We supply lifting gear to steel stores and slitting plants. Several customers still sling coils by hand, and they want a powered coil lifter that hangs on the crane hook and carries a coil by its bore.

1. Lift 35 t. The coils lie with the bore horizontal: bore 508 to 762 mm, width 700 to 1,700 mm, outside diameter up to 2,500 mm, wound wall at least 130 mm.
2. Coils of like size stand in rows, with 500 mm clear between end faces. The lifter must work in that gap.
3. Go from the narrowest to the widest setting within 20 s.
4. Leave no marks in the bore or on the end faces. Push on an end face with no more than 7 kN.
5. It must be impossible to let go of a hanging coil. People on the floor must see the lifter's state.
6. It hangs on a DIN 15401 No. 20 hook, 130 mm thick, with a 160 mm seat and 170 mm of metal below it. With the lifter parked on the customer's stand, one person must be able to couple it without lifting more than 15 kg.
7. The crane brings 400 V three-phase, commands and the stop circuit in one cable.
8. Mass up to 4,000 kg; height up to 3.5 m.
9. Strength to EN 13155: no lasting set at twice the rated load, no dropped coil at three times.
10. Indoor use, with dust and mill scale.
11. 25 a year, at a works cost near €45,000 each.
12. We are a heavy fabrication shop with a portal mill. We have no foundry, and can't grind anything longer than 600 mm.

**Design reasoning**

**What 35 t asks for**

The coil weighs 35,000 × 9.81 = 343 kN. With an estimated 3,400 kg for the lifter, the hook carries 377 kN. Operators will use all the travel they are given, so I size the strength for the widest coil that the legs can reach, 1,930 mm, and not for 1,700.

**Two legs in a 500 mm gap**

A C-hook has no moving parts, but an arm that reaches through a 1,700 mm coil stands 1,000 mm out of a 700 mm one. The gap is 500. Two legs that enter from both ends need only short toes. Each leg is 190 thick with a 20 liner and a 170 toe, and wants 20 of clearance: 400 mm per side.

Each leg carries 172 kN. The saddle's middle lies 199 mm from the leg's middle, so the leg also takes 172 × 0.199 = 34 kN m.

**Slides side by side**

The legs slide in a box beam 1,600 long. If both slides lay in one line, neither could pass the middle. A slide that fits a 700 mm coil would then keep only about 110 mm in the beam when its toe clears a 1,700 mm one. So two bars, each 1,625 long, lie side by side and overlap. They are the same piece, turned half round.

The legs still hang in the beam's middle plane, through a 90 mm slot in its underside. The price is twist, because each bar's middle is 110 mm to one side: 172 × 0.110 = 18.9 kN m.

The bar is 80 × 208, with a seat 14 deep for the rack. Counted cautiously as 66 thick over its whole height, it sees 78 MPa from twist and 19 from shear, or about 167 MPa equivalent. S355 plate over 80 mm yields at about 315 MPa, a factor of 1.9, which is too little. The bars are therefore S460N, at about 400 MPa and a factor of 2.4, and must be ordered as such. They are welded with preheat.

**Guides without grinding**

With the widest coil, the load hangs 186 mm beyond the guide's end. The tail lifts with 172 × 186 / 1,145 = 28 kN, so the guide's end bears 200 kN. Phosphor bronze channels take that: at a cautious 150 MPa, 200,000 / (80 × 150) = 17 mm of their 600 is enough. Their lips stop the bar from rolling. The less heavily loaded tails run between cheaper polyamide bars.

We can't grind ways this long. The beam is welded, stress-relieved and drilled, and shims under and behind each bar take up its errors. Each slide has 1 mm of play in height.

The slot weakens the beam, so S460N frames 80 thick stiffen its mouths, and a bolted bridge with four 20 mm dowels ties the rails at the pinion. Top plate, rails and webs are 60 mm S355. All of this is cut plate: 25 a year doesn't pay for patterns, and we have no foundry.

**Hollow legs and soft contact**

A solid lower leg of this outline would weigh 455,000 mm² × 190 mm × 7.85e-6 = 679 kg. The welded box with its foot is estimated at 330. Two solid legs would push the lifter past 4,000 kg.

Each leg hangs on an 80 mm tongue with six M24 fitted bolts. Through the top bolt row the tongue sees 88 MPa in bending and 15 in tension, about a third of yield. The worst bolt carries 93 kN in double shear, or 95 MPa.

The foot is cut from 200 mm plate. Its polyurethane saddle, of radius 250, is bonded to a steel plate. On a 508 bore it bears 172,000 / 31,300 = 5.5 MPa. Polyurethane liners stand 2 mm proud of the sensor guards.

**One drive for both legs**

Two motors would need control to keep the legs in step, and a second reducer. One pinion between two facing racks does it mechanically, for less money. The guides carry the coil's weight, not the racks, and the legs move only when unloaded.

At full reach, one leg's 660 kg press on its guides with about 16 kN in all, tail and lips included. At a friction of 0.15 that needs 2.4 kN. A 1.5 kW motor drives a 100:1 worm reducer, a 25:38 chain and an 18-tooth pinion of module 6. A friction limiter slips at 250 N m: 250 × 1.52 × 0.94 / 0.054 = 6.6 kN, or 3.3 kN a leg. A setting of 415 N m would leave more in hand, but a leg that touches alone could then push with 11 kN, and the brief allows 7. The rated force is 2.5 kN a leg.

Leg speed is 1,420 / 60 / 152 × 339 mm = 53 mm/s. The chain pulls 250 / 0.076 = 3.3 kN, which puts 4.0 kN on the upper UCF210 bearing, well within its static rating of about 23 kN. A 16 N m spring brake backs up the worm.

**Hook, tower and pin**

Bolted tower plates lift the head above the drive and controls. The eight M24 bolts at the head carry 47 kN each.

The hook takes a 130 mm pin of 42CrMo4 between lugs 220 apart. As a point load over 300 mm, 377 kN gives 28 kN m and 133 MPa, about a quarter of yield. The pin weighs 45 kg, too much to pull by hand, so a handwheel and an M24 spindle draw it 350 mm into a tube. It can't be dropped or mislaid.

**Knowing that the coil is down**

A sprung plunger in each saddle stands 8 mm proud and works a switch. Opening needs both feet unloaded, and a broken wire counts as loaded. The plunger doesn't feel the first 85 mm of the toe. Hoisting is therefore free only with both legs home on the coil, or with both feet unloaded and the toes proved clear by a light beam, the open-end switch or the encoder. Lamps on both ends show loaded, home, moving and clear.

**Cables**

The crane's cable plugs in beside the head. Hoses lead into the covers, where a gasketed box holds the contactors and relays. Each leg's lead rolls in an energy chain beside its slide, passes a junction box on the tongue and ends at a splitter inside the leg.

**Assembly and service**

The guides go in through the mouths, then the slides from opposite ends, then their tail stops. With both slides at their inner stops, the pinion and bridge rise from below, and the dowel holes are reamed in place. Drive, controls, tower, pin, legs and covers follow. Slots in the drive stand tension the chain. Of the 13 grease nipples, two lie under the covers.

**Check against the brief**

1. Coils: met for width, 610 to 1,930 mm, and for bore: the toe with its saddle is 165 high and 200 wide. A 2,500 mm coil on a 508 bore rises 996 above the saddles, and the beam is 1,420 above them. The lowest side sensor needs about 110 mm of wall. The 35 t rating awaits the strength tests in item 9.
2. Gap: met, 400 mm.
3. Time: met, 855 mm a leg at 53 mm/s is 16 s.
4. Push: met with both legs on the coil, 3.3 kN. If one touches alone and the lifter can't swing, it can reach 6.6 kN. A friction limiter can stray by more than the 6% left below 7 kN, so that case is to be tested: the push of a blocked leg is measured on each lifter, and the limiter set lower if it tops 7 kN. Both legs need 4.8 at full reach, which leaves only 1.8 in hand for dirty slideways. Marks: to be tested, above all with 762 bores, which touch a narrower strip of the saddle.
5. Letting go: to be tested. The interlocks above block it, but the hoist's share of them runs in the crane's controller, so they must be proved with each crane. Lamps: missed near the ends. They sit 85 mm above the covers' roofs but 430 behind the covers' ends, which hide them from below. They must move to the covers' end walls.
6. Coupling: met only if the customer's stand has a platform; nothing is lifted. The hook has 45 mm free on each side and 240 below. It takes 350 / 3 = 117 turns, and the wheel is nearly 3 m up, so the customer's stand needs a platform with steps and guard rails. Our offer must make this a condition, and the customer's answer isn't in yet.
7. Supply: met, one plug.
8. Mass: met by estimate, 3,400 kg. Height: met, 3,128 mm to the top of the handwheel.
9. Strength: to be tested. The mouth frames' corners are the weak spot, at an estimated 130 to 180 MPa. At twice the load the upper figure comes to 2 × 180 = 360, and S355 would yield at about 325. The frames are therefore S460N like the slides, at about 400, which costs dearer plate and preheat. At three times the load, frames (540 MPa) and slides (501) both pass yield, so a plastic calculation must show before release that the coil stays up. Each lifter is also proof-loaded at 43.75 t.
10. Dust: to be tested. The slideways have grease but no wipers; these must be added at the guides' ends.
11. Cost: not costed; parts and hours must be added up against €45,000 before release. The single drive, cut plate, shimmed guides and bought drive units serve it.
12. Shop: met. The slides are milled, and the longest ground piece is under 520 mm.

design.py (build123d, millimetres) builds the pieces and their assembly, and ends with product, the parts list, where each made piece names the folder of its shop programs. Part 1 of 4:

FILE: design.py
"""Motor-driven two-leg coil lifter, 35 t. X runs along the beam; heights count from the beam's underside."""
import math

from build123d import *


# Coil and crane hook
COIL_BORE, COIL_D, COIL_W = 508, 1470, 890
STRAP_W, STRAP_T, HOOPS_X, STRAPS_AT = 32, 0.8, (-420, 0, 420), (38, 142, 218, 322)
HOOK_SEAT_D, HOOK_DEPTH, HOOK_T, HOOK_THROAT = 160, 170, 130, 125  # DIN 15401 No. 20
HOOK_SHANK_D, HOOK_H = 125, 400

# Beam
BEAM_L, BEAM_W, BEAM_H = 1600, 460, 360
MOUTH_T, MOUTH_R, SILL_R = 80, 40, 8  # the frames' round upper corners keep the slotted beam from spreading
BOX_L = BEAM_L - 2 * MOUTH_T
TOP_T, RAIL_T, WEB_T = 60, 60, 60
CEILING = BEAM_H - TOP_T
SEAT_Y, SEAT_PROUD = 225, 2  # the tower's seats are milled after welding, clear of the webs
WEB_Y = SEAT_Y - SEAT_PROUD
WEB_IN = WEB_Y - WEB_T
SLOT_W = 90
WELL_L, WELL_W, WELL_R = 160, 156, 12  # the pinion passes between the rails here
BRIDGE_L, BRIDGE_W, BRIDGE_T = 330, 400, 30
BRIDGE_BOLTS = [(x, 170) for x in (-130, 130)]
SHEAR_PINS = [(x, 125) for x in (-60, 60)]  # they pass the bridge's 120 kN into each rail
SHEAR_PIN_D, SHEAR_PIN_L, SHEAR_PIN_GRIP = 20, 60, 0.03  # reamed through bridge and rail together
GREASE_POINTS_X, GREASE_LINE_D, FITTING_H = (105, 140, -110), 4, 14  # under the bridge: lower bearing, upper bearing, pinion
RAIL_NIPPLE_X, NIPPLE_THREAD = 600, 10
WEB_NIPPLES = [(705, 258), (650, 258)]  # their grease drops on the lower lip

# Slideways. Screw holes that are drilled after welding place the bars, and shims take up the weldment's errors
SLIDE_Y, SLIDE_T, SLIDE_H = 70, 80, 208
SLIDE_MID_Y = SLIDE_Y + SLIDE_T / 2
SHIM_T, BASE_SHIM_W, SIDE_SHIM_W = 2, 80, 28  # each is picked at fitting, from 0.2 to 4 thick
HEAD_PLAY, LIP_PLAY, FREE_PLAY = 1, 0.1, 0.4  # over the slide, at the lips that the leg leans on, and at the other two
WEAR_X, WEAR_L, WEAR_H, WEAR_BEVEL = 100, 600, 36, 5
WEAR_T = (CEILING - RAIL_T - SLIDE_H - HEAD_PLAY) / 2 - SHIM_T
WEAR_W, WEAR_SCREW_Y = WEB_IN - SHIM_T - SLIDE_Y, WEB_IN - SHIM_T - SLIDE_MID_Y  # from the heel
WEAR_LIP, FREE_LIP, LIP_FLARE = WEAR_W - SLIDE_T - LIP_PLAY, 10, (10, 2)
CHANNEL_W = WEAR_W + FREE_PLAY + FREE_LIP
WEAR_MID_X = WEAR_X + WEAR_L / 2
WEAR_SCREWS_U, WEAR_SCREW_SUNK = [130 * k for k in range(-2, 3)], 3
WAY_SCREWS = {10: [WEAR_MID_X + u for u in WEAR_SCREWS_U], 8: [u - WEAR_MID_X for u in WEAR_SCREWS_U]}  # M10 on the leg's side, M8 at the tail
GREASE_U, GREASE_D, GREASE_GROOVE = [s * (RAIL_NIPPLE_X - WEAR_MID_X) for s in (1, -1)], 6, (76, 8, 1.5)
KEEL_W, KEEL_T, KEEL_X = 2 * (SLIDE_MID_Y - WEAR_SCREW_Y - SHIM_T), 50, 85

# Slides
SLIDE_Z = RAIL_T + SHIM_T + WEAR_T
SLIDE_TAIL = 965
CLOSING, OPENING = 165, 720  # to the stops; the travel switches leave 600 to 2310 between the liners, for coils 610 to 1930 wide
KNEE_X, KNEE_TOP, KNEE_R, KNEE_Z = 330, 245, 140, 85
KNEE_MID, KNEE_L, KNEE_H = (495, 171), 310, 128  # the block leaves 10 for its welds, to the tongue's edges and the lower lip
KNEE_SCREWS, KNEE_SINK = [(u, v) for u in (-120, -40, 40, 120) for v in (-36, 36)], 21
TONGUE_T = 80
CLAMP_HOLE_D, CLAMP_HOLES = 8, [(x, y) for x in (-785, 280) for y in (30, 178)]  # hold the slide bar on the mill
STOP_L, STOP_W, STOP_H, STOP_SCREW_Y = KNEE_X - CLOSING - KEEL_X, 106, 26, 30
STOP_Z = CEILING - KEEL_T - STOP_H
STOP_X, STOP_SINK = KEEL_X + STOP_L / 2, 17
TAIL_STOP_L, TAIL_STOP_H, TAIL_STOP_T, TAIL_STOP_PITCH, TAIL_STOP_Z = 70, 76, 27, 36, 208
TAIL_STOP_X = -(KEEL_X + STOP_L + OPENING + TAIL_STOP_L / 2)
RISER_D = 20  # the leg leads rise through stop, keel and top plate
LIMIT_OPEN_Y, LIMIT_SHUT_Y = 95, 128
LIMIT_POCKET_D, LIMIT_POCKET_DEEP, LIMIT_EARLY = 32, 8, 6
LIMIT_POCKETS = [(LIMIT_EARLY - OPENING, LIMIT_OPEN_Y), (CLOSING - LIMIT_EARLY, LIMIT_SHUT_Y)]

# Racks and pinion
MODULE, PINION_TEETH, FACE, PRESSURE_ANGLE, BACKLASH = 6, 18, 70, 20, 0.3
PITCH_R, TOOTH_PITCH = MODULE * PINION_TEETH / 2, MODULE * math.pi
PINION_Z, TOOTH_LEAD_IN = 150, 4
RACK_Z = PINION_Z + FACE / 2
RACK_H, RACK_FIRST, RACK_LAST = 36, -39.5, 9.5  # its ends, in pitches from the pinion
RACK_BACK, RACK_THREAD = RACK_H - MODULE, 17  # its back lies behind the pitch line
RACK_SEAT = PITCH_R + RACK_BACK - SLIDE_Y
RACK_SEAT_OVER, RACK_SEAT_R, RACK_SEAT_PLAY = 14, 11, 0.2
RACK_SCREWS_X = [k * TOOTH_PITCH for k in range(-37, 6, 7)]  # none leaves the guides under the widest coil
DOWEL_D, DOWEL_L, DOWEL_DEEP, RACK_DOWEL_X = 12, 20, 11, -12 * TOOTH_PITCH  # one dowel takes the thrust; the seat keeps the rack level
SHAFT_D, SHAFT_PLAY, SHAFT_FOOT, COLLAR_D, COLLAR_H = 50, 0.02, 4, 62, 15
SHAFT_KEY = (14, 9, 5.5, 3.8)  # DIN 6885: width, height, depth in the shaft and in the hub
PINION_KEY_L, SPROCKET_KEY_L = 63, 50
CIRCLIP_T, CIRCLIP_GROOVE_D, CIRCLIP_GROOVE_W = 2, 47, 2.15  # DIN 471, 50
BEARING_A, BEARING_BOLTS, BEARING_FLANGE, BEARING_H, BEARING_MID = 143, 111, 18, 54.6, 22  # UCF210
SHAFT_HOLE_D = 65
STUB_D, STUB_L = 12, 40

# Chain drive, reducer and motor
CHAIN_PITCH, CHAIN_ROLLER, CHAIN_LINKS, TOOTH_T = 19.05, 12.07, 62, 11.1  # ISO 606 12B-1
SMALL_TEETH, LARGE_TEETH, CHAIN_SPAN = 25, 38, 287.81
SMALL_R, LARGE_R = (CHAIN_PITCH / 2 / math.sin(math.pi / n) for n in (SMALL_TEETH, LARGE_TEETH))
CHAIN_LEAN = math.asin((SMALL_R - LARGE_R) / CHAIN_SPAN)
CHAIN_RUN = CHAIN_SPAN * math.cos(CHAIN_LEAN) / CHAIN_PITCH
SPROCKET_Z, SPROCKET_L = BEAM_H + BEARING_H, 56
CHAIN_Z = SPROCKET_Z + SPROCKET_L - TOOTH_T / 2
SHAFT_TOP = SPROCKET_Z + SPROCKET_L + 7
SHAFT_KEYS = [(RACK_Z, PINION_KEY_L), (SPROCKET_Z + SPROCKET_L / 2 - 2, SPROCKET_KEY_L)]
SHAFT_GROOVES = [PINION_Z + FACE, SPROCKET_Z + SPROCKET_L]
STAND_L, STAND_T, STAND_R, STAND_H, STAND_LEG_Y, STAND_FOOT_Y = 240, 12, 20, 166, 125, 205
STAND_BOLTS = [(x, y) for x in (-50, 50) for y in (-185, 185)]
STAND_SLOT = (28, 14)  # to tension the chain
REDUCER_Z = BEAM_H + STAND_H
REDUCER_RATIO, WORM_Y, REDUCER_H, REDUCER_SPIGOT_D = 100, -110, 144, 130  # size 110
STAND_HOLE_D = REDUCER_SPIGOT_D + 0.6
REDUCER_BOLTS = [(x, y) for x in (-100, 100) for y in (-40, 70)]
MOTOR_FACE_X, BRAKE_FACE_X, HOLLOW_OVER = -160, 135, 5.5
MOTOR_D, MOTOR_L, MOTOR_FLANGE_D, MOTOR_PCD, MOTOR_SPIGOT_D, MOTOR_SHAFT_D = 174, 283, 140, 115, 95, 24  # IEC 90L B14
MOTOR_RPM = 1420
LEG_SPEED = MOTOR_RPM / 60 / REDUCER_RATIO * SMALL_TEETH / LARGE_TEETH * 2 * math.pi * PITCH_R
BRAKE_D, BRAKE_L, BRAKE_PCD, BRAKE_BORE = 128, 57.4, 112, 20
LIMITER_D, LIMITER_HUB_D, LIMITER_BORE, LIMITER_ABOVE, LIMITER_BELOW = 127, 64, 40, 35, 41
SLIP_TORQUE, SLIP_MARGIN, EFFICIENCY = 250000, 1.3, 0.94  # N mm at the limiter; chain and racks
SLIP_FORCE = SLIP_TORQUE * LARGE_TEETH / SMALL_TEETH * EFFICIENCY / PITCH_R
LINING_T, PRESSURE_PLATE_T, DISC_SPRING_H, LIMITER_NUT_H = 3.2, 6, 6.5, 14
OUTPUT_D, OUTPUT_COLLAR_D = 42, 52
OUTPUT_KEY = (12, 8, 5, 3.3)  # DIN 6885
LIMITER_Z = CHAIN_Z - REDUCER_Z
OUTPUT_TOP, OUTPUT_FOOT = REDUCER_H + HOLLOW_OVER - 0.5, LIMITER_Z - LIMITER_BELOW + 0.5
OUTPUT_KEYS = [(REDUCER_H / 2, 100, OUTPUT_D), (LIMITER_Z - 3, 56, LIMITER_BORE)]
END_PLATE_D, END_PLATE_T = 54, 8
ARM_W, ARM_T, ARM_R, ARM_H, ARM_POST_Y, ARM_FOOT_Y, ARM_END_Y = 64, 4, 4, 138, -160, -202, 48
ARM_SCREWS = [(x, -186) for x in (-18, 18)]
ARM_HOLE_D, ENCODER_LUG_Y = 30, 36

# Tower
TOWER_W, TOWER_H, TOWER_T = 520, 890, 30
HEAD_T, HEAD_TOP = 60, 875
TOWER_BOLTS_X = (-200, -67, 67, 200)
TOWER_BOLTS_Z = (RAIL_T / 2, BEAM_H - TOP_T / 2, HEAD_TOP - HEAD_T / 2)
TOWER_HOLE_D = 25
TOWER_SEAT_L = TOWER_W + 4
EARTH_BOLT = (228, 460)
RIB_X, RIB_T, RIB_W, RIB_TIP, RIB_KNEE, RIB_NOSE = 135, 25, 80, 25, 200, 35
SHELF_W, SHELF_T = 100, 20
LUG_X, LUG_T, LUG_R = 110, 80, 145
PIN_Z, PIN_BORE, PIN_PLAY = 1350, 130, 0.5
PILOT_D, PILOT_L, PILOT_FIT, PILOT_SEAT = 165, 4, 0.1, 5  # centres the tube and the boss on the eyes
LUG_CLAMP_HOLES = [(y, HEAD_TOP - PIN_Z + 50) for y in (-100, 100)]  # hold the lug on the mill
BOSS_D, BOSS_T, BOSS_BORE, BOSS_BEVEL = 215, 22, PIN_BORE + 1, 3
GUSSET_W, GUSSET_H, GUSSET_T, GUSSET_TIP = 55, 355, 20, 15
PIN_TIP, PIN_L, PIN_STROKE, PIN_HOLE_D, PIN_NOSE = 235, 450, 350, 25, (8, 14)
TUBE_D, TUBE_WALL, TUBE_L = 180, 15, 485
TUBE_END = -(LUG_X + LUG_T + TUBE_L)
NUT_D, NUT_T, NUT_SPIGOT_D, NUT_SPIGOT_L, NUT_PCD = 149, 30, 50, 10, 90
NUT_FIT, NUT_SINK, NUT_FLAT_R = 0.06, 11, 73  # the flat seats the guide screw
GUIDE_X, GUIDE_SLOT_W, GUIDE_SLOT_L = PIN_TIP - PIN_L - NUT_T / 2, 18.4, PIN_STROKE - 0.4
CAP_T, CAP_SPIGOT_L, CAP_FIT, CAP_BORE, CAP_PCD = 12, 4, 0.5, 36, TUBE_D - TUBE_WALL
SPINDLE_D, SPINDLE_PITCH, SPINDLE_L, SPINDLE_SHANK_D, SPINDLE_FIT = 24, 3, 495, 20, 0.06
THRUST_D, THRUST_T, THRUST_BORE = 50, 4, 20.2
CROSS_PIN_D, CROSS_PIN_AT = 6, 25
HUB_D, HUB_L, HUB_FIT, HUB_PLAY = 60, 62, 0.1, 0.4
WHEEL_D, RIM_D, SPOKE_D, SPOKES, SPOKE_AT = 340, 16, 14, 3, 50

# Legs; depths count down from the top of the lower leg
LEG_X, LEG_TOP, LEG_T, LEG_W = 565, -160, 190, 220
PLATE_T, CHEEK_T, WING_T, WING_R = 15, 10, 6, 8
LEG_IN = LEG_T - 2 * PLATE_T
WING_W = LEG_IN - 0.2  # it slips in between the welded plates
SHOULDER, WIDE, WING_END, TIP = 530, 610, 1340, 1455
WIDE_W, WING_END_W, CHIN, CHIN_R, TIP_R = 450, 404, 1395, 40, 150
LEG_BOLTS = [(u, -depth) for u in (-46, 46) for depth in (40, 130, 220)]
LEG_BOLT_D = 25  # DIN 609 M24 fitted bolts; tongue and fork are reamed as a pair, but listed apart
TONGUE_END, NOTCH_DEEP, FORK_L = 270, 280, 310
FORK_SHIM_T, FORK_SHIM_PLAY, FORK_LEAD_IN = 2, 0.4, 4  # the shims are picked at fitting, to fill the gap
FORK_GROOVE = 20  # the leg's lead is drawn through here with its plug on
FORK_GAP = TONGUE_T + 2 * FORK_SHIM_T
FORK_T = (LEG_W - FORK_GAP) / 2
SADDLE, SADDLE_R, PAD_T, PAD_L, BACKING_T = 1260, 250, 40, 172, 10  # PAD_T takes in the steel backing
TOE = SADDLE + PAD_T
LINER_T, LINER_W, LINER_Y, LINER_TOP, LINER_L, LINER_SINK = 20, 135, 127.5, 625, 615, 11
LINER_SCREWS = [(y, z) for y in (-45, 45) for z in (-265, 0, 265)]
TOE_TIP = -(LEG_T / 2 + LINER_T + 170)
FOOT_W, FOOT_H, SHANK_H, HEEL_R, TOE_BEVEL = LEG_W - 2 * CHEEK_T, 125, 210, 25, (50, 6)
PAD_U = TOE_TIP + PAD_L / 2
PAD_SCREWS = [(u, y) for u in (-60, 60) for y in (-55, 55)]
PLUNGER_U, PLUNGER_D, PLUNGER_BORE, PLUNGER_STROKE = -180, 40, 50, 8
PLUNGER_OVER = 9  # travel below the crown; the pad sinks 3 to 5 under 35 t
PLUNGER_FIT, PLUNGER_POCKET_D, PLUNGER_TIP, PLUNGER_CROWN, PLUNGER_COLLAR_D, PLUNGER_COLLAR = 0.1, 24, 2.5, 8.5, 49.2, 14
BUSH_TOP, BUSH_DEEP, BUSH_FLANGE_D, BUSH_FLANGE_T, BUSH_PLAY, WIPER_D, WIPER_T = 22, 40, 60, 4, 0.3, 46, 4
PAD_CROWN, PAD_HOLE_D, BUSH_RECESS_D = PAD_T - BACKING_T, PLUNGER_BORE + 1, BUSH_FLANGE_D + 1
PLUNGER_FOOT = BUSH_DEEP + PLUNGER_COLLAR + PLUNGER_STROKE
PLUNGER_DEEP = PLUNGER_FOOT + PLUNGER_OVER - 0.7  # its chamfer goes on into the drill's point
DRAIN_D, DRAIN_V = 12, -80
SPRING_D, SPRING_WIRE, SPRING_COILS, SPRING_L, SPRING_FREE = 20, 2, 10, 60, 86
SWITCH_D, EYE_V, LEAD_WAY_D, SENSOR_THREAD = 18, -102, 25, 40
SWITCH_U, SWITCH_V = PLUNGER_U + PLUNGER_BORE / 2 + SENSOR_THREAD, -PLUNGER_FOOT  # the pressed plunger covers half its face
EYE_SEAT_D, EYE_SEAT, EYE_L = SWITCH_D + 0.2, 52, 55
UPPER_EYE_AT, UPPER_EYE_OUT, UPPER_EYE_WAY_D = SADDLE - 25, 8, 22  # a second beam runs over saddles and plungers
FOOT_GRUBS, GRUB_WAY = [(SWITCH_U - SENSOR_THREAD / 2, SWITCH_V), (TOE_TIP + 30, EYE_V)], 70  # they lock the two sensors
CHAMBER, CHAMBER_D = (-30, -80), 50
WINDOW_W, WINDOW_H, WINDOW_AT = 80, 110, 1328
STRIP_W, STRIP_T, STRIP_TOP, STRIP_L = 110, 6, 335, 925
SENSORS_AT = (400, 545, 690, 1165)  # the lowest sees coils from 730 across
SHANK_WAYS = [(TOE - SENSORS_AT[-1], 34), (TOE - UPPER_EYE_AT, UPPER_EYE_WAY_D)]  # height and bore
STRIP_SCREWS = [(y, -depth) for y in (-42, 42) for depth in (472, 860, 1215)]
GUARD_D, GUARD_T, GUARD_WELL_D, GUARD_WELL, GUARD_BEVEL = 90, 12, 66, 5, 3
SENSOR_D, SENSOR_L = 30, 60
SPLITTER_AT, SPLITTER_L, SPLITTER_W, SPLITTER_H, SPLITTER_SCREWS = 860, 170, 30, 24, 156
BRACKET_BOLT, BRACKET_L, BRACKET_H, BRACKET_T, BRACKET_END = (515, -90), 135, 64, 5, 25
JUNCTION_U, JUNCTION_L, JUNCTION_T, JUNCTION_SCREWS = -80, 56, 50, [(-98, -20), (-62, 20)]

# Cable carriers, in the lane beside each slide
CARRIER_Y, CARRIER_W, CARRIER_H, CARRIER_R = 57, 22, 19, 33
CARRIER_FIXED_X = -100
CARRIER_MOVING_X = CARRIER_FIXED_X - (OPENING - CLOSING) / 2
CARRIER_BEND_X = -510
CARRIER_LOW = RAIL_T + CARRIER_H / 2
CARRIER_HIGH = CARRIER_LOW + 2 * CARRIER_R
CARRIER_END_L, CARRIER_SCREWS = 40, (12, 28)  # the end brackets
CLIPS_X, CLIP_DROP = (-260, -120, 20, 160), 15
LEG_LEAD_Z = LEG_TOP + 25  # the lead runs here, over the fork, to its groove
LEG_CLIP = (LEG_X - 28, LEG_LEAD_Z - CLIP_DROP)
LEAD_D, TRUNK_D = 4.3, 6.5

# Covers, lamps and controls
COVER_X, COVER_L, COVER_W, COVER_H, COVER_T, COVER_LIP = 785, 515, 440, 490, 3, 36
COVER_BEND = 2 * COVER_T
HOOD_Y = COVER_W / 2 - COVER_T
CLEAT_L, CLEAT_W, CLEAT_H, CLEAT_U = 320, 20, 25, -210
ROOF_SCREWS = [(u, COVER_H - 24) for u in (-490, -260, -45)]  # u from the end wall
WALL_SCREWS = [(-24, z) for z in (110, 350)]
CLEAT_SCREWS = [(CLEAT_U + u, CLEAT_H / 2) for u in (-130, 130)]
HANDLE_AT, HANDLE_L, HANDLE_PITCH = (-440, 240), 92, 76
LAMP_BOX_X, LAMP_BOX_W, LAMP_BOX_L, LAMP_BOX_H, LAMP_BOX_FOOT = 305, 100, 360, 110, 26
SHEET_T = 2
SHEET_BEND = 2 * SHEET_T
LAMP_BOX_SCREWS = [(x, y) for x in (-37, 37) for y in (-195, 195)]
LAMP_D, LAMP_STEM_D, LAMP_PITCH, LAMP_Z = 70, 22, 110, 60
SOCKET_Y, HOSE_THREAD, PANEL_PLAY = 90, 32, 0.4
HOSE_AT = (LAMP_BOX_X - COVER_X, 330)
HOSE_D, HOSE_BORE, HOSE_R, HOSE_Y, HOSE_SEAT = 25, 21, 80, -345, 15
HOSE_LINE = [(-LAMP_BOX_L / 2 - HOSE_SEAT, HEAD_TOP + LAMP_Z), (HOSE_Y, HEAD_TOP + LAMP_Z), (HOSE_Y, BEAM_H + HOSE_AT[1]), (-COVER_W / 2 - HOSE_SEAT, BEAM_H + HOSE_AT[1])]
BOX_X, BOX_BACK_Y, BOX_W, BOX_H, BOX_D, BOX_LIP = 590, -90, 340, 400, 150, 24  # its lid faces the rear panel, which has no hose
BOX_FOOT_U, BOX_FOOT_L, BOX_FOOT_W, BOX_FOOT_T, BOX_FOOT_PITCH = 90, 220, 30, 5, 190
BOX_Z = BEAM_H + BOX_FOOT_T
BOX_SCREWS = [(BOX_X + u * BOX_FOOT_U, BOX_BACK_Y + (v * BOX_FOOT_PITCH + BOX_D) / 2) for u in (1, -1) for v in (1, -1)]
LID_SCREWS = [(u, v) for u in (-140, 140) for v in (15, BOX_H - 15)]
CLINCH = {5: (6.4, 8.7, 2), 6: (8.7, 11, 4)}  # self-clinching nuts: hole, body and height
GLAND_THREAD, GLAND_W, GLANDS_V = 20, 35, [42 + 35 * k for k in range(10)]
EARTH_GLAND = (110, 95)
GLANDS = [(v, GLAND_W) for v in GLANDS_V] + [EARTH_GLAND]
LID_W, LID_H, GASKET_W, GASKET_T, LID_GAP = BOX_W + 8, BOX_H - 12, 18, 6, 4  # the spacers leave two thirds of the foam
SPACER_D = 10
BOX_STUD, LID_STUD, STUD_D, STUD_L, TAG_T, TAG_TUBE = (-20, 22), (-20, 50), 6, 16, 1.7, 5.5  # earth points, left bare
DIN_W, DIN_H, DIN_CROWN = 35, 7.5, 27  # EN 60715 top-hat rail
TERMINAL_U, TERMINAL_L, TERMINAL_RAIL_L, TERMINAL_W = 90, 335, 345, 50
DEVICE_U, DEVICE_RAIL_L, DEVICE_RAILS_V, DIN_SCREW_IN = -57, 210, (120, 290), 9
BREAKER_U, CONTACTORS_U, SUPPLY_U, SAFETY_U = 69, (-23, -69, 23), 78, 46  # along their rails; the contactors open, shut and cut the line
RELAYS_U = [26 - 16.5 * k for k in range(8)]
TALL_DEVICE, SHORT_DEVICE = 90, 80

CONE_HEAD, DRILL_POINT = 2.24, math.tan(math.radians(31))
SPRING_SEAT = PLUNGER_DEEP + (PLUNGER_BORE - SPRING_D) / 2 * DRILL_POINT
HANG = SADDLE - LEG_TOP + COIL_BORE / 2 + COIL_D / 2  # the beam's underside above the coil's
COARSE = {4: 0.7, 5: 0.8, 6: 1, 8: 1.25, 10: 1.5, 12: 1.75, 14: 2, 16: 2, 20: 2.5, 24: 3}
THREAD = {5: 12, 8: 18, 10: 20, 12: 25, 14: 26, 16: 30, 20: 36, 24: 42}  # depth of blind threads
CLEAR = {4: 4.5, 5: 5.5, 6: 6.6, 8: 9, 10: 11, 12: 13.5, 16: 17.5, 20: 22}
SINK = {8: 15, 10: 18, 12: 20, 16: 25, 20: 33}  # counterbores for ISO 4762 heads
UP = (Align.CENTER, Align.CENTER, Align.MIN)
DOWN = (Align.CENTER, Align.CENTER, Align.MAX)
X, Y, Z = Vector(1, 0, 0), Vector(0, 1, 0), Vector(0, 0, 1)


# Features. Holes start at the current locations, whose z points out of the metal.

def facing(way, *points):
    return [Plane(origin=p, z_dir=way).location for p in points]


def hole(d, depth):
    Cylinder(d / 2, depth, align=DOWN, mode=Mode.SUBTRACT)


def pointed(d, depth):
    """A hole that ends in the drill's point."""
    add(revolve(turned((0, 0), (d / 2, 0), (d / 2, -depth), (0, -depth - d / 2 * DRILL_POINT)), axis=Axis.Z, mode=Mode.PRIVATE), mode=Mode.SUBTRACT)


def tapped(d, depth=0):
    hole(d, depth or THREAD[d])
    hole(d - COARSE[d], (depth or THREAD[d]) + 3 * COARSE[d])


def sunk(d, sink, depth):
    hole(SINK[d], sink)
    hole(CLEAR[d], depth)


def countersunk(d, depth, below=0):
    """For an ISO 10642 head, which may lie below the face."""
    rim = CONE_HEAD * d / 2 + below
    Cone(CLEAR[d] / 2, rim, rim - CLEAR[d] / 2, align=DOWN, mode=Mode.SUBTRACT)
    hole(CLEAR[d], depth)


def mirrored(half):
    """A symmetric outline from its right half."""
    return half + [(-a, b) for a, b in reversed(half) if a]


def corners(sketch, *points):
    return [v for v in sketch.vertices() if any(math.dist((v.X, v.Y), p) < 0.01 for p in points)]


def flange(start, out, inside, width, length, t):
    """A right-angle bend of inner radius t and its leg. It starts on the sheet's outer face."""
    with BuildPart() as leg:
        with BuildSketch(Plane(origin=start, x_dir=out, z_dir=out.cross(inside))):
            with BuildLine():
                RadiusArc((0, 0), (2 * t, 2 * t), -2 * t)
                Polyline((2 * t, 2 * t), (2 * t, length), (t, length), (t, 2 * t))
                RadiusArc((t, 2 * t), (0, t), t)
                Line((0, t), (0, 0))
            make_face()
        extrude(amount=width / 2, both=True)
    return leg.part


def bent_strip(points, t, radius):
    """The section of a strip that is bent along its middle line."""
    with BuildSketch() as section:
        with BuildLine():
            FilletPolyline(*points, radius=radius + t / 2)
        trace(line_width=t)
    return section.sketch


def turned(*profile):
    """Half the section of a round piece, as (radius, z)."""
    with BuildSketch(Plane.XZ) as section:
        Polygon(*profile, align=None)
    return section.sketch


def hexagon(flats, z=0):
    with BuildSketch(Plane.XY.offset(z)) as outline:
        RegularPolygon(flats / 2, 6, major_radius=False)
    return outline.sketch


def keyway(width, reach):
    Box(reach, width, 1000, align=(Align.MIN, Align.CENTER, Align.CENTER), mode=Mode.SUBTRACT)


# Beam

def make_top_plate():
    with BuildPart() as plate:
        with BuildSketch():
            Rectangle(BOX_L, BEAM_W)
            with GridLocations(0, BEAM_W, 1, 2):
                Rectangle(TOWER_SEAT_L, BEAM_W - 2 * SEAT_Y, mode=Mode.SUBTRACT)  # the tower plates lie here
            Circle(SHAFT_HOLE_D / 2, mode=Mode.SUBTRACT)
        extrude(amount=TOP_T)
        with Locations((0, 0, TOP_T)):
            with GridLocations(BEARING_BOLTS, BEARING_BOLTS, 2, 2):
                tapped(14)
            for d, places in WAY_SCREWS.items():
                with Locations(*[(s * x, s * SLIDE_MID_Y) for s in (1, -1) for x in places]):
                    countersunk(d, TOP_T, WEAR_SCREW_SUNK)
            with Locations(*[(s * RAIL_NIPPLE_X, s * SLIDE_MID_Y) for s in (1, -1)]):
                hole(10, NIPPLE_THREAD)  # M10 x 1
                hole(9, TOP_T)
            with Locations((STOP_X, 0), (-STOP_X, 0)):
                hole(RISER_D, TOP_T)
            with Locations((0, LIMIT_OPEN_Y), (0, -LIMIT_SHUT_Y)):
                hole(18, TOP_T)  # M18 x 1, travel switches
            with Locations(*[(x - CHAIN_SPAN, y) for x, y in STAND_BOLTS]):
                tapped(12)
            with Locations(*ARM_SCREWS, *BOX_SCREWS):
                tapped(8)
        for side in (1, -1):
            with Locations(*facing(side * Y, *[(x, side * SEAT_Y, TOP_T / 2) for x in TOWER_BOLTS_X])):
                tapped(24)
    return plate.part


def make_rail():
    with BuildPart() as rail:
        with BuildSketch():
            with Locations((0, (SLOT_W + BEAM_W) / 4)):
                Rectangle(BOX_L, (BEAM_W - SLOT_W) / 2)
            with Locations((0, BEAM_W / 2)):
                Rectangle(TOWER_SEAT_L, BEAM_W - 2 * SEAT_Y, mode=Mode.SUBTRACT)
            RectangleRounded(WELL_L, WELL_W, WELL_R, mode=Mode.SUBTRACT)
        extrude(amount=RAIL_T)
        for d, places in WAY_SCREWS.items():
            with Locations(*facing(-Z, *[(x, SLIDE_MID_Y, 0) for x in places])):
                countersunk(d, RAIL_T, WEAR_SCREW_SUNK)
        with Locations(*facing(-Z, *[(s * RAIL_NIPPLE_X, SLIDE_MID_Y, 0) for s in (1, -1)])):
            hole(10, NIPPLE_THREAD)  # M10 x 1
            hole(9, RAIL_T)
        with Locations(*facing(-Z, *[(x, y, 0) for x, y in BRIDGE_BOLTS])):
            tapped(16)
        with Locations(*facing(-Z, *[(x, y, 0) for x, y in SHEAR_PINS])):
            hole(SHEAR_PIN_D - SHEAR_PIN_GRIP, RAIL_T)
        with Locations(*facing(-Z, *[(CARRIER_FIXED_X - s, CARRIER_Y, 0) for s in CARRIER_SCREWS])):
            countersunk(5, RAIL_T)
        with Locations(*facing(Y, *[(x, SEAT_Y, RAIL_T / 2) for x in TOWER_BOLTS_X])):
            tapped(24)
    return rail.part


def make_web():
    with BuildPart() as web:
        with BuildSketch():
            Rectangle(BOX_L, CEILING - RAIL_T, align=(Align.CENTER, Align.MIN))
        extrude(amount=WEB_T)
        with Locations(*facing(-Z, *[(x, z - RAIL_T, 0) for x, z in WEB_NIPPLES])):
            hole(10, NIPPLE_THREAD)  # M10 x 1
            hole(9, WEB_T)
    return web.part


def make_mouth_frame():
    """Of S460N, because its corners are the beam's weak spot. Its window is as large as the beam's inside, so the lower bars draw out through it."""
    with BuildPart() as frame:
        with BuildSketch() as outline:
            Rectangle(BEAM_W, BEAM_H, align=(Align.CENTER, Align.MIN))
            with Locations((0, RAIL_T)):
                Rectangle(2 * WEB_IN, CEILING - RAIL_T, align=(Align.CENTER, Align.MIN), mode=Mode.SUBTRACT)
            fillet(corners(outline, *mirrored([(WEB_IN, CEILING)])), MOUTH_R)
            fillet(corners(outline, *mirrored([(WEB_IN, RAIL_T)])), SILL_R)
            Rectangle(SLOT_W, 3 * RAIL_T, mode=Mode.SUBTRACT)  # the tongue runs out here
        extrude(amount=MOUTH_T)
    return frame.part


def make_keel():
    """Backs the upper wear bars and carries a stop"""
    with BuildPart() as keel:
        with BuildSketch():
            with Locations((-STOP_L / 2, 0)):
                Rectangle(BOX_L / 2 - KEEL_X, KEEL_W, align=(Align.MIN, Align.CENTER))
        extrude(amount=KEEL_T)
        with Locations(*facing(-Z, (0, 0, 0))):
            hole(RISER_D, KEEL_T)
        with Locations(*facing(-Z, (0, STOP_SCREW_Y, 0), (0, -STOP_SCREW_Y, 0))):
            tapped(16)
    return keel.part


def make_cleat():
    with BuildPart() as cleat:
        Box(CLEAT_L, CLEAT_H, CLEAT_W, align=(Align.CENTER, Align.MIN, Align.MIN))
        with Locations(*[(u - CLEAT_U, z, CLEAT_W) for u, z in CLEAT_SCREWS]):
            hole(6, CLEAT_W)
    return cleat.part


def make_bridge():
    """Ties the rails together and carries the lower bearing."""
    with BuildPart() as bridge:
        with BuildSketch():
            RectangleRounded(BRIDGE_L, BRIDGE_W, 15)
        extrude(amount=BRIDGE_T)
        with Locations((0, 0, BRIDGE_T)):
            with Locations(*[(x, s * y) for x, y in BRIDGE_BOLTS for s in (1, -1)]):
                hole(CLEAR[16], BRIDGE_T)
            with Locations(*[(x, s * y) for x, y in SHEAR_PINS for s in (1, -1)]):
                hole(SHEAR_PIN_D - SHEAR_PIN_GRIP, BRIDGE_T)
            with Locations(*[(x, 0) for x in GREASE_POINTS_X]):
                hole(10, BRIDGE_T)  # M10 x 1
            with GridLocations(BEARING_BOLTS, BEARING_BOLTS, 2, 2):
                hole(14, BRIDGE_T)
    return bridge.part


def make_wear_bar():
    """Guides a slide's tail. The heel is bevelled to clear the weld in its corner"""
    with BuildPart() as bar:
        with BuildSketch(Plane.YZ):
            Polygon((WEAR_BEVEL, 0), (WEAR_W, 0), (WEAR_W, WEAR_T), (WEAR_LIP, WEAR_T), (WEAR_LIP, WEAR_H), (0, WEAR_H), (0, WEAR_BEVEL), align=None)
        extrude(amount=WEAR_L / 2, both=True)
        with Locations(*[(u, WEAR_SCREW_Y, WEAR_T) for u in WEAR_SCREWS_U]):
            hole(8, WEAR_T)
        with Locations(*[(u, WEAR_SCREW_Y, WEAR_T) for u in GREASE_U]):
            hole(GREASE_D, WEAR_T)
    return bar.part


CHANNEL_SECTION = [(WEAR_BEVEL, 0), (CHANNEL_W - WEAR_BEVEL, 0), (CHANNEL_W, WEAR_BEVEL), (CHANNEL_W, WEAR_H), (0, WEAR_H), (0, WEAR_BEVEL)]


def lip_line(y, way):
    """The face of a lip, which flares at both ends to lead the slide in."""
    return mirrored([(WEAR_L / 2, y + way * LIP_FLARE[1]), (WEAR_L / 2 - LIP_FLARE[0], y)])


def make_guide_channel():
    """Bears the leg's end of a slide, and holds it against rolling either way"""
    with BuildPart() as channel:
        with BuildSketch(Plane.YZ):
            Polygon(*CHANNEL_SECTION, align=None)
        extrude(amount=WEAR_L / 2, both=True)
        with BuildSketch(Plane.XY.offset(WEAR_T)):
            Polygon(*reversed(lip_line(WEAR_LIP, -1)), *lip_line(CHANNEL_W - FREE_LIP, 1), align=None)
        extrude(amount=WEAR_H, mode=Mode.SUBTRACT)
        with BuildSketch(Plane.XY.offset(WEAR_T)):
            with Locations(*[(u, WEAR_SCREW_Y) for u in GREASE_U]):
                SlotOverall(*GREASE_GROOVE[:2], rotation=90)
        extrude(amount=-GREASE_GROOVE[2], mode=Mode.SUBTRACT)
        with Locations(*[(u, WEAR_SCREW_Y, WEAR_T) for u in WEAR_SCREWS_U]):
            hole(10, WEAR_T)
        with Locations(*[(u, WEAR_SCREW_Y, WEAR_T) for u in GREASE_U]):
            hole(GREASE_D, WEAR_T)
    return channel.part


def make_base_shim():
    """Sets a bar's height"""
    with BuildPart() as shim:
        with BuildSketch():
            Rectangle(WEAR_L, BASE_SHIM_W)
            with Locations(*[(u, 0) for u in WEAR_SCREWS_U + GREASE_U]):
                Circle(CLEAR[10] / 2, mode=Mode.SUBTRACT)
        extrude(amount=SHIM_T)
    return shim.part


def make_side_shim():
    """Fills the gap between a bar's heel and the web or keel that backs it"""
    with BuildPart() as shim:
        with BuildSketch():
            Rectangle(WEAR_L, SIDE_SHIM_W)
        extrude(amount=SHIM_T)
    return shim.part


def make_stop_block():
    """Meets one knee when the legs shut and the other slide's tail when they open"""
    with BuildPart() as block:
        Box(STOP_L, STOP_W, STOP_H, align=UP)
        with Locations(*facing(-Z, (0, 0, 0))):
            hole(RISER_D, STOP_H)
        with Locations(*facing(-Z, (0, STOP_SCREW_Y, 0), (0, -STOP_SCREW_Y, 0))):
            sunk(16, STOP_SINK, STOP_H)
    return block.part


# Slides

def make_slide_bar():
    """Of S460N, because the leg hangs beside it and twists it. Lies with its inner face up; x counts from the pinion and y from the lower edge."""
    with BuildPart() as bar:
        with BuildSketch():
            with Locations((-SLIDE_TAIL, 0)):
                Rectangle(SLIDE_TAIL + LEG_X + LEG_T / 2, SLIDE_H, align=(Align.MIN, Align.MIN))
        extrude(amount=SLIDE_T)
        with BuildSketch(Plane.XY.offset(SLIDE_T)):
            with Locations(((RACK_FIRST + RACK_LAST) * TOOTH_PITCH / 2, RACK_Z - SLIDE_Z)):
                RectangleRounded((RACK_LAST - RACK_FIRST) * TOOTH_PITCH + 2 * RACK_SEAT_OVER, FACE + RACK_SEAT_PLAY, RACK_SEAT_R)
        extrude(amount=-RACK_SEAT, mode=Mode.SUBTRACT)
        with Locations(*[(x, y, SLIDE_T) for x, y in CLAMP_HOLES]):
            hole(CLAMP_HOLE_D, SLIDE_T)
        with Locations(*facing(-Z, *[(x, RACK_Z - SLIDE_Z, 0) for x in RACK_SCREWS_X])):
            countersunk(10, SLIDE_T)
        with Locations((0, -SLIDE_Z, SLIDE_T)):
            with Locations((RACK_DOWEL_X, RACK_Z, -RACK_SEAT)):
                hole(DOWEL_D, DOWEL_DEEP)
            with Locations(KNEE_MID):
                with Locations(*KNEE_SCREWS):
                    tapped(20)
            with Locations(*[(TAIL_STOP_X + s * TAIL_STOP_PITCH / 2, TAIL_STOP_Z) for s in (1, -1)]):
                tapped(16)
            with Locations(*[(CARRIER_MOVING_X - s, CARRIER_HIGH - CLIP_DROP) for s in CARRIER_SCREWS], *[(x, CARRIER_HIGH - CLIP_DROP) for x in CLIPS_X]):
                tapped(5)
        with Locations(*facing(Y, *[(x, SLIDE_H, SLIDE_Y + SLIDE_T - y) for x, y in LIMIT_POCKETS])):
            pointed(LIMIT_POCKET_D, LIMIT_POCKET_DEEP)  # a travel switch drops out over each, 15 before the stop
    return bar.part


def make_knee_block():
    """Welded all round on both faces, in a bevel 12 deep under a fillet of 8: a throat of 14. Its eight screws keep the lap shut, and could hold the leg alone"""
    with BuildPart() as block:
        with BuildSketch():
            RectangleRounded(KNEE_L, KNEE_H, 20)
            with Locations(*KNEE_SCREWS):
                Circle(CLEAR[20] / 2, mode=Mode.SUBTRACT)
        extrude(amount=SLIDE_Y - TONGUE_T / 2)
    return block.part


def make_tongue():
    """The upper leg; x counts from the leg's middle."""
    nose, end = KNEE_X - LEG_X, LEG_TOP - TONGUE_END
    with BuildPart() as tongue:
        with BuildSketch():
            with BuildLine():
                Polyline((-LEG_T / 2, KNEE_Z - KNEE_R), (-LEG_T / 2, end), (LEG_T / 2, end), (LEG_T / 2, KNEE_TOP), (nose, KNEE_TOP), (nose, KNEE_Z))
                RadiusArc((nose, KNEE_Z), (-LEG_T / 2, KNEE_Z - KNEE_R), KNEE_R)
            make_face()
        extrude(amount=TONGUE_T)
        with Locations(*[(u, LEG_TOP + v, TONGUE_T) for u, v in LEG_BOLTS]):
            hole(LEG_BOLT_D, TONGUE_T)
        with Locations(*[(KNEE_MID[0] - LEG_X + u, KNEE_MID[1] + v, TONGUE_T) for u, v in KNEE_SCREWS]):
            sunk(20, KNEE_SINK, TONGUE_T)
        with Locations(*facing(-Z, (BRACKET_BOLT[0] - LEG_X, BRACKET_BOLT[1], 0))):
            tapped(16)
        with Locations(*facing(-Z, (LEG_CLIP[0] - LEG_X, LEG_CLIP[1], 0))):
            tapped(5)
    return tongue.part


def make_rack():
    """The teeth point along z; the pitch line is the x axis, with a tooth at x = 0"""
    slope, gap = math.tan(math.radians(PRESSURE_ANGLE)), TOOTH_PITCH / 4 + BACKLASH / 2
    with BuildPart() as rack:
        with BuildSketch(Plane.XZ):
            with Locations((RACK_FIRST * TOOTH_PITCH, -RACK_BACK)):
                Rectangle((RACK_LAST - RACK_FIRST) * TOOTH_PITCH, RACK_H, align=(Align.MIN, Align.MIN))
            with Locations(*[((RACK_FIRST + k) * TOOTH_PITCH, 0) for k in range(int(RACK_LAST - RACK_FIRST) + 1)]):
                Polygon(*mirrored([(gap + z * slope, z) for z in (-1.25 * MODULE, MODULE)]), align=None, mode=Mode.SUBTRACT)
        extrude(amount=FACE / 2, both=True)
        with Locations(*facing(-Z, *[(x, 0, -RACK_BACK) for x in RACK_SCREWS_X])):
            tapped(10, RACK_THREAD)
        with Locations(*facing(-Z, (RACK_DOWEL_X, 0, -RACK_BACK))):
            hole(DOWEL_D, DOWEL_DEEP)
    return rack.part


def make_tail_stop():
    with BuildPart() as stop:
        Box(TAIL_STOP_L, TAIL_STOP_H, TAIL_STOP_T, align=UP)
        with Locations((0, 0, TAIL_STOP_T)):
            with GridLocations(TAIL_STOP_PITCH, 0, 2, 1):
                sunk(16, STOP_SINK, TAIL_STOP_T)
    return stop.part


def make_junction_bracket():
    with BuildPart() as bracket:
        with BuildSketch():
            with Locations((BRACKET_END - BRACKET_L / 2, 0)):
                RectangleRounded(BRACKET_L, BRACKET_H, 8)
            Circle(CLEAR[16] / 2, mode=Mode.SUBTRACT)
        extrude(amount=BRACKET_T)
        with Locations(*[(u, v, BRACKET_T) for u, v in JUNCTION_SCREWS]):
            hole(5, BRACKET_T)
    return bracket.part


# Lower legs

def leg_outline(lower):
    notch = FORK_GAP / 2 + 0.5
    return mirrored([(notch, -NOTCH_DEEP), (notch, -FORK_LEAD_IN), (notch + FORK_LEAD_IN, 0), (LEG_W / 2, 0), (LEG_W / 2, -SHOULDER), (WIDE_W / 2, -WIDE), (WING_END_W / 2, -WING_END), *lower])


def make_outer_plate():
    chin = (WING_END_W / 2 - 2, -CHIN)
    with BuildPart() as plate:
        with BuildSketch() as outline:
            Polygon(*reversed(leg_outline([chin, (0, -TIP)])), align=None)
            fillet(corners(outline, (0, -TIP)), TIP_R)
            fillet(corners(outline, *mirrored([chin])), CHIN_R)
            with Locations((0, -WINDOW_AT)):
                RectangleRounded(WINDOW_W, WINDOW_H, 25, mode=Mode.SUBTRACT)  # the load switch goes in here
        extrude(amount=PLATE_T)
    return plate.part


def make_inner_plate():
    with BuildPart() as plate:
        with BuildSketch():
            Polygon(*reversed(leg_outline([(FOOT_W / 2 + 0.5, -WING_END), (FOOT_W / 2 + 0.5, HEEL_R + 2 - TOE)])), align=None)
            with Locations(*[(0, -depth) for depth in SENSORS_AT]):
                Circle(23, mode=Mode.SUBTRACT)
            with Locations((0, -UPPER_EYE_AT)):
                Circle(UPPER_EYE_WAY_D / 2, mode=Mode.SUBTRACT)
            with Locations((0, -SPLITTER_AT)):
                RectangleRounded(SPLITTER_W + 8, SPLITTER_L + 12, 12, mode=Mode.SUBTRACT)
        extrude(amount=PLATE_T)
        with Locations((0, 0, PLATE_T)):
            with Locations(*STRIP_SCREWS):
                hole(6, PLATE_T)
            with Locations(*[(s * LINER_Y + y, z - LINER_TOP - LINER_L / 2) for s in (1, -1) for y, z in LINER_SCREWS]):
                hole(8, PLATE_T)
    return plate.part


def make_fork_block():
    """Lies with the face that grips the tongue up."""
    with BuildPart() as block:
        Box(LEG_IN, FORK_L, FORK_T, align=(Align.CENTER, Align.MAX, Align.MIN))
        chamfer(block.edges().group_by(Axis.Z)[-1].sort_by(Axis.Y)[-1], FORK_LEAD_IN)
        with Locations((0, 0, FORK_T)):
            Box(FORK_GROOVE, FORK_L, FORK_GROOVE, align=(Align.CENTER, Align.MAX, Align.MAX), mode=Mode.SUBTRACT)  # cable way
            with Locations(*LEG_BOLTS):
                hole(LEG_BOLT_D, FORK_T)
    return block.part


def make_fork_shim():
    """Goes in beside the tongue from the leg's outer face, so that the bolts clamp solid"""
    with BuildPart() as shim:
        with BuildSketch():
            Rectangle(LEG_T, TONGUE_END, align=(Align.CENTER, Align.MAX))
            with Locations(*LEG_BOLTS):
                Circle((LEG_BOLT_D + FORK_SHIM_PLAY) / 2, mode=Mode.SUBTRACT)
        extrude(amount=FORK_SHIM_T)
    return shim.part


def make_cheek():
    with BuildPart() as cheek:
        with BuildSketch():
            Rectangle(LEG_IN, WING_END - FORK_L, align=(Align.CENTER, Align.MAX))
        extrude(amount=CHEEK_T)
    return cheek.part


WING_LINE = [(LEG_W / 2 + 2, -SHOULDER - 6), (WIDE_W / 2 - 4, -WIDE - 2), (WING_END_W / 2 - 4, WING_T / 2 - WING_END), (LEG_W / 2, WING_T / 2 - WING_END)]


def make_wing():
    """Closes the wide part of the leg."""
    with BuildPart() as wing:
        extrude(bent_strip(WING_LINE, WING_T, WING_R), amount=WING_W / 2, both=True)
    return wing.part


def make_foot():
    """The origin is level with the toe's top, under the leg's middle."""
    back, heel = LEG_IN / 2, (-LEG_IN / 2, 0)
    with BuildPart() as foot:
        with BuildSketch() as outline:
            Polygon((TOE_TIP, 0), (TOE_TIP, TOE_BEVEL[1] - FOOT_H), (TOE_TIP + TOE_BEVEL[0], -FOOT_H), (back, -FOOT_H), (back, SHANK_H), (-back, SHANK_H), heel, align=None)
            fillet(corners(outline, heel), HEEL_R)
            fillet(corners(outline, (TOE_TIP, 0)), 8)
        extrude(amount=FOOT_W / 2, both=True)
        with Locations((*CHAMBER, FOOT_W / 2)):
            hole(CHAMBER_D, FOOT_W)  # wiring chamber
        with Locations(*facing(Y, (PLUNGER_U, 0, 0))):
            pointed(PLUNGER_BORE, PLUNGER_DEEP)  # the point centres the spring
        with Locations(*facing(Y, *[(PAD_U + u, 0, y) for u, y in PAD_SCREWS])):
            tapped(10)
        with Locations((PLUNGER_U, DRAIN_V, FOOT_W / 2)):
            pointed(DRAIN_D, FOOT_W / 2)  # drains the plunger's well
        for v, d in SHANK_WAYS:
            with Locations(*facing(-X, (-back, v, 0))):
                pointed(d, back + CHAMBER[0])
        with Locations(*facing(Y, (CHAMBER[0], SHANK_H, 0))):
            hole(LEAD_WAY_D, SHANK_H - CHAMBER[1])
        with Locations(*facing(X, (back, SWITCH_V, 0))):
            pointed(LEAD_WAY_D, back - SWITCH_U)
            hole(SWITCH_D, back - PLUNGER_U)  # M18 x 1, load switch
        with Locations(*facing(-X, (TOE_TIP, EYE_V, 0))):
            pointed(EYE_SEAT_D, EYE_SEAT)  # the light barrier is pushed home here
            hole(SWITCH_D - 1, SWITCH_U - TOE_TIP)
        with Locations(*facing(X, (back, EYE_V, 0))):
            pointed(LEAD_WAY_D, back - SWITCH_U)
        with Locations(*[(u, v, FOOT_W / 2) for u, v in FOOT_GRUBS]):
            hole(CLEAR[8], GRUB_WAY)
            hole(8, FOOT_W / 2)
    return foot.part


def make_saddle_plate():
    """The steel backing that the pad is bonded to and that the screws clamp"""
    with BuildPart() as plate:
        with BuildSketch():
            Rectangle(PAD_L, FOOT_W)
            with Locations(*PAD_SCREWS):
                Circle(CLEAR[10] / 2, mode=Mode.SUBTRACT)
            with Locations((PLUNGER_U - PAD_U, 0)):
                Circle(PAD_HOLE_D / 2, mode=Mode.SUBTRACT)
        extrude(amount=BACKING_T)
        with Locations(*facing(-Z, (PLUNGER_U - PAD_U, 0, 0))):
            hole(BUSH_RECESS_D, BUSH_FLANGE_T)
    return plate.part


def make_saddle_pad():
    """Curved for bores of 508 and more"""
    with BuildPart() as pad:
        with BuildSketch(Plane.YZ):
            Rectangle(FOOT_W, PAD_CROWN, align=(Align.CENTER, Align.MIN))
            with Locations((0, PAD_CROWN - SADDLE_R)):
                Circle(SADDLE_R, mode=Mode.INTERSECT)
        extrude(amount=PAD_L / 2, both=True)
        with Locations((0, 0, PAD_CROWN)):
            with Locations(*PAD_SCREWS):
                hole(SINK[10], PAD_CROWN)
            with Locations((PLUNGER_U - PAD_U, 0)):
                hole(PAD_HOLE_D, PAD_CROWN)
    return pad.part


def make_liner():
    with BuildPart() as liner:
        with BuildSketch():
            RectangleRounded(LINER_W, LINER_L, 15)
        extrude(amount=LINER_T)
        with Locations(*[(y, z, LINER_T) for y, z in LINER_SCREWS]):
            sunk(8, LINER_SINK, LINER_T)
    return liner.part


PLUNGER_TOP, PLUNGER_ROOF = PLUNGER_FOOT + PAD_T, PLUNGER_FOOT + SPRING_L - SPRING_SEAT

def make_plunger():
    """The coil presses its collar down in front of the load switch, and a bore's lip rides up its flat cone. The origin is at its foot"""
    collar, stem, bore = PLUNGER_COLLAR_D / 2, (PLUNGER_D - PLUNGER_FIT) / 2, PLUNGER_POCKET_D / 2
    top, roof = PLUNGER_TOP, PLUNGER_ROOF
    with BuildPart() as plunger:
        revolve(turned((bore, 0), (collar - 1, 0), (collar, 1), (collar, PLUNGER_COLLAR), (stem, PLUNGER_COLLAR), (stem, top - PLUNGER_CROWN), (PLUNGER_TIP, top), (0, top), (0, roof), (bore, roof)), axis=Axis.Z)
    return plunger.part


def make_plunger_bush():
    """Guides the plunger well up into the pad, and stops its rise. The origin is under its flange, which the saddle plate clamps"""
    bore, seat, neck, rim, wiper = PLUNGER_D / 2, (PLUNGER_BORE - BUSH_PLAY) / 2, PLUNGER_BORE / 2, BUSH_FLANGE_D / 2, WIPER_D / 2
    with BuildPart() as bush:
        revolve(turned((bore, 0.5 - BUSH_DEEP), (bore + 0.5, -BUSH_DEEP), (seat - 1, -BUSH_DEEP), (seat, 1 - BUSH_DEEP), (seat, 0), (rim, 0), (rim, BUSH_FLANGE_T), (neck, BUSH_FLANGE_T), (neck, BUSH_TOP),
                       (wiper, BUSH_TOP), (wiper, BUSH_TOP - WIPER_T), (bore, BUSH_TOP - WIPER_T)), axis=Axis.Z)
    return bush.part


def make_plunger_spring():
    with BuildPart() as spring:
        Cylinder(SPRING_D / 2, SPRING_L, align=UP)
        Cylinder(SPRING_D / 2 - SPRING_WIRE, SPRING_L, align=UP, mode=Mode.SUBTRACT)
    return spring.part


def make_sensor_strip():
    with BuildPart() as strip:
        with BuildSketch():
            with Locations((0, -STRIP_TOP - STRIP_L / 2)):
                RectangleRounded(STRIP_W, STRIP_L, 12)
            with Locations(*[(0, -depth) for depth in SENSORS_AT]):
                Circle(SENSOR_D / 2 + 1, mode=Mode.SUBTRACT)
            with Locations(*STRIP_SCREWS):
                Circle(CLEAR[6] / 2, mode=Mode.SUBTRACT)
        extrude(amount=STRIP_T)
        with Locations((0, -SPLITTER_AT, STRIP_T)):
            with GridLocations(0, SPLITTER_SCREWS, 1, 2):
                hole(4, STRIP_T)
        with Locations((0, -UPPER_EYE_AT, STRIP_T)):
            hole(SWITCH_D, STRIP_T)  # M18 x 1
    return strip.part


def make_sensor_guard():
    bore, rim, well, floor = SENSOR_D / 2, GUARD_D / 2, GUARD_WELL_D / 2, GUARD_T - GUARD_WELL
    with BuildPart() as guard:  # tapped M30 x 1.5
        revolve(turned((bore, 0), (rim, 0), (rim, GUARD_T - GUARD_BEVEL), (rim - GUARD_BEVEL, GUARD_T), (well, GUARD_T), (well, floor), (bore, floor)), axis=Axis.Z)
    return guard.part


# Tower and pull pin

def make_tower_plate():
    with BuildPart() as plate:
        with BuildSketch():
            with Locations((0, TOWER_H / 2)):
                RectangleRounded(TOWER_W, TOWER_H, 8)
        extrude(amount=TOWER_T)
        with Locations(*[(x, z, TOWER_T) for x in TOWER_BOLTS_X for z in TOWER_BOLTS_Z]):
            hole(TOWER_HOLE_D, TOWER_T)
        with Locations((*EARTH_BOLT, TOWER_T)):
            hole(16, TOWER_T)
    return plate.part


def make_rib():
    with BuildPart() as rib:
        with BuildSketch():
            Polygon((0, 0), (RIB_TIP, 0), (RIB_W, RIB_KNEE), (RIB_W, TOWER_H - RIB_NOSE), (RIB_W - RIB_NOSE, TOWER_H), (0, TOWER_H), align=None)
        extrude(amount=RIB_T)
    return rib.part


def make_head_plate():
    with BuildPart() as plate:
        with BuildSketch():
            Rectangle(TOWER_W, 2 * SEAT_Y)
        extrude(amount=HEAD_T)
        for side in (1, -1):
            with Locations(*facing(side * Y, *[(x, side * SEAT_Y, HEAD_T / 2) for x in TOWER_BOLTS_X])):
                tapped(24)
    return plate.part


def make_shelf():
    with BuildPart() as shelf:
        with BuildSketch():
            Rectangle(SHELF_W, 2 * WEB_Y, align=(Align.MIN, Align.CENTER))
        extrude(amount=SHELF_T)
        with Locations(*[(LAMP_BOX_X - TOWER_W / 2 + x, y, SHELF_T) for x, y in LAMP_BOX_SCREWS]):
            hole(6, SHELF_T)
    return shelf.part


def make_lug():
    with BuildPart() as lug:
        with BuildSketch():
            Circle(LUG_R)
            Rectangle(2 * LUG_R, PIN_Z - HEAD_TOP, align=(Align.CENTER, Align.MAX))
            Circle(PIN_BORE / 2, mode=Mode.SUBTRACT)
        extrude(amount=LUG_T)
        with Locations((0, 0, LUG_T)):
            hole(PILOT_D, PILOT_SEAT)
        with Locations(*[(y, z, LUG_T) for y, z in LUG_CLAMP_HOLES]):
            hole(CLAMP_HOLE_D, LUG_T)
    return lug.part


def make_lug_boss():
    bore, rim, pilot = BOSS_BORE / 2, BOSS_D / 2, (PILOT_D - PILOT_FIT) / 2
    with BuildPart() as boss:
        revolve(turned((bore, -PILOT_L), (pilot - 1, -PILOT_L), (pilot, 1 - PILOT_L), (pilot, 0), (rim, 0), (rim, BOSS_T - BOSS_BEVEL), (rim - BOSS_BEVEL, BOSS_T),
                       (bore + BOSS_BEVEL, BOSS_T), (bore, BOSS_T - BOSS_BEVEL)), axis=Axis.Z)
    return boss.part


def make_gusset():
    with BuildPart() as gusset:
        with BuildSketch():
            Polygon((0, 0), (GUSSET_W, 0), (GUSSET_W, GUSSET_TIP), (GUSSET_TIP, GUSSET_H), (0, GUSSET_H), align=None)
        extrude(amount=GUSSET_T)
    return gusset.part


def make_pull_pin():
    """Lies in the saddle of a DIN 15401 hook. The origin is at its rear end."""
    r, bore, seat = (PIN_BORE - PIN_PLAY) / 2, PIN_HOLE_D / 2, NUT_SPIGOT_D / 2
    with BuildPart() as pin:
        revolve(turned((seat, 0), (r - 1, 0), (r, 1), (r, PIN_L - PIN_NOSE[1]), (r - PIN_NOSE[0], PIN_L), (bore, PIN_L), (bore, NUT_SPIGOT_L + 1), (seat, NUT_SPIGOT_L + 1)), axis=Axis.Z)
        with Locations(Rot(180, 0, 0)):
            with PolarLocations(NUT_PCD / 2, 4, 45):
                tapped(10)
    return pin.part


def make_pin_nut():
    """Slides in the tube and drives the pin"""
    r, bore, spigot = NUT_D / 2, SPINDLE_D / 2, (NUT_SPIGOT_D - NUT_FIT) / 2
    with BuildPart() as nut:
        revolve(turned((bore, 0), (r - 1, 0), (r, 1), (r, NUT_T - 1), (r - 1, NUT_T), (spigot, NUT_T), (spigot, NUT_T + NUT_SPIGOT_L - 1), (spigot - 1, NUT_T + NUT_SPIGOT_L), (bore, NUT_T + NUT_SPIGOT_L)), axis=Axis.Z)
        with Locations(Rot(180, 0, 0)):
            with PolarLocations(NUT_PCD / 2, 4, 45):
                sunk(10, NUT_SINK, NUT_T)
        with Locations(*facing(X, (r, 0, NUT_T / 2))):
            hole(SINK[12], r - NUT_FLAT_R)
        with Locations(*facing(X, (NUT_FLAT_R, 0, NUT_T / 2))):
            tapped(12)
    return nut.part


def guide_slot():
    """Guides the pin and stops it at both ends"""
    with BuildSketch(Plane.YZ) as slot:
        with Locations((0, GUIDE_X - TUBE_END - PIN_STROKE / 2)):
            SlotCenterToCenter(GUIDE_SLOT_L, GUIDE_SLOT_W, rotation=90)
    return slot.sketch


def make_pin_tube():
    """Bored for the nut and the cap. The origin is at its free end."""
    r, bore, pilot, end = TUBE_D / 2, TUBE_D / 2 - TUBE_WALL, (PILOT_D - PILOT_FIT) / 2, TUBE_L + PILOT_L
    with BuildPart() as tube:
        revolve(turned((bore, 1), (bore + 1, 0), (r, 0), (r, TUBE_L), (pilot, TUBE_L), (pilot, end - 1), (pilot - 1, end), (bore, end)), axis=Axis.Z)
        extrude(guide_slot(), amount=TUBE_D, mode=Mode.SUBTRACT)
        with Locations(Rot(180, 0, 0)):
            with PolarLocations(CAP_PCD / 2, 4, 45):
                tapped(8)
    return tube.part


def make_tube_cap():
    r, spigot, bore = TUBE_D / 2, (TUBE_D - CAP_FIT) / 2 - TUBE_WALL, CAP_BORE / 2
    with BuildPart() as cap:
        revolve(turned((bore, 0), (r - 1, 0), (r, 1), (r, CAP_T), (spigot, CAP_T), (spigot, CAP_T + CAP_SPIGOT_L - 1), (spigot - 1, CAP_T + CAP_SPIGOT_L), (bore, CAP_T + CAP_SPIGOT_L)), axis=Axis.Z)
        with Locations((0, 0, CAP_T)):
            with PolarLocations(CAP_PCD / 2, 4, 45):
                hole(CLEAR[8], CAP_T)
    return cap.part


HUB_NECK_L = CAP_T + CAP_SPIGOT_L + HUB_PLAY
SHOULDER_Z = HUB_NECK_L + THRUST_T


def make_spindle():
    """Threaded M24 ahead of its shoulder; it shares the hub's origin"""
    r, shank, tip = SPINDLE_D / 2, (SPINDLE_SHANK_D - SPINDLE_FIT) / 2, SHOULDER_Z + SPINDLE_L
    with BuildPart() as spindle:
        revolve(turned((0, -HUB_L), (shank - 1, -HUB_L), (shank, 1 - HUB_L), (shank, SHOULDER_Z), (r, SHOULDER_Z), (r, tip - 2), (r - 2, tip), (0, tip)), axis=Axis.Z)
        with Locations(*facing(Y, (0, r, -CROSS_PIN_AT))):
            hole(CROSS_PIN_D, SPINDLE_D)
    return spindle.part


def make_thrust_washer():
    """Bears on the cap when the pin is pushed home"""
    with BuildPart() as washer:
        Cylinder(THRUST_D / 2, THRUST_T, align=UP)
        Cylinder(THRUST_BORE / 2, THRUST_T, align=UP, mode=Mode.SUBTRACT)
    return washer.part
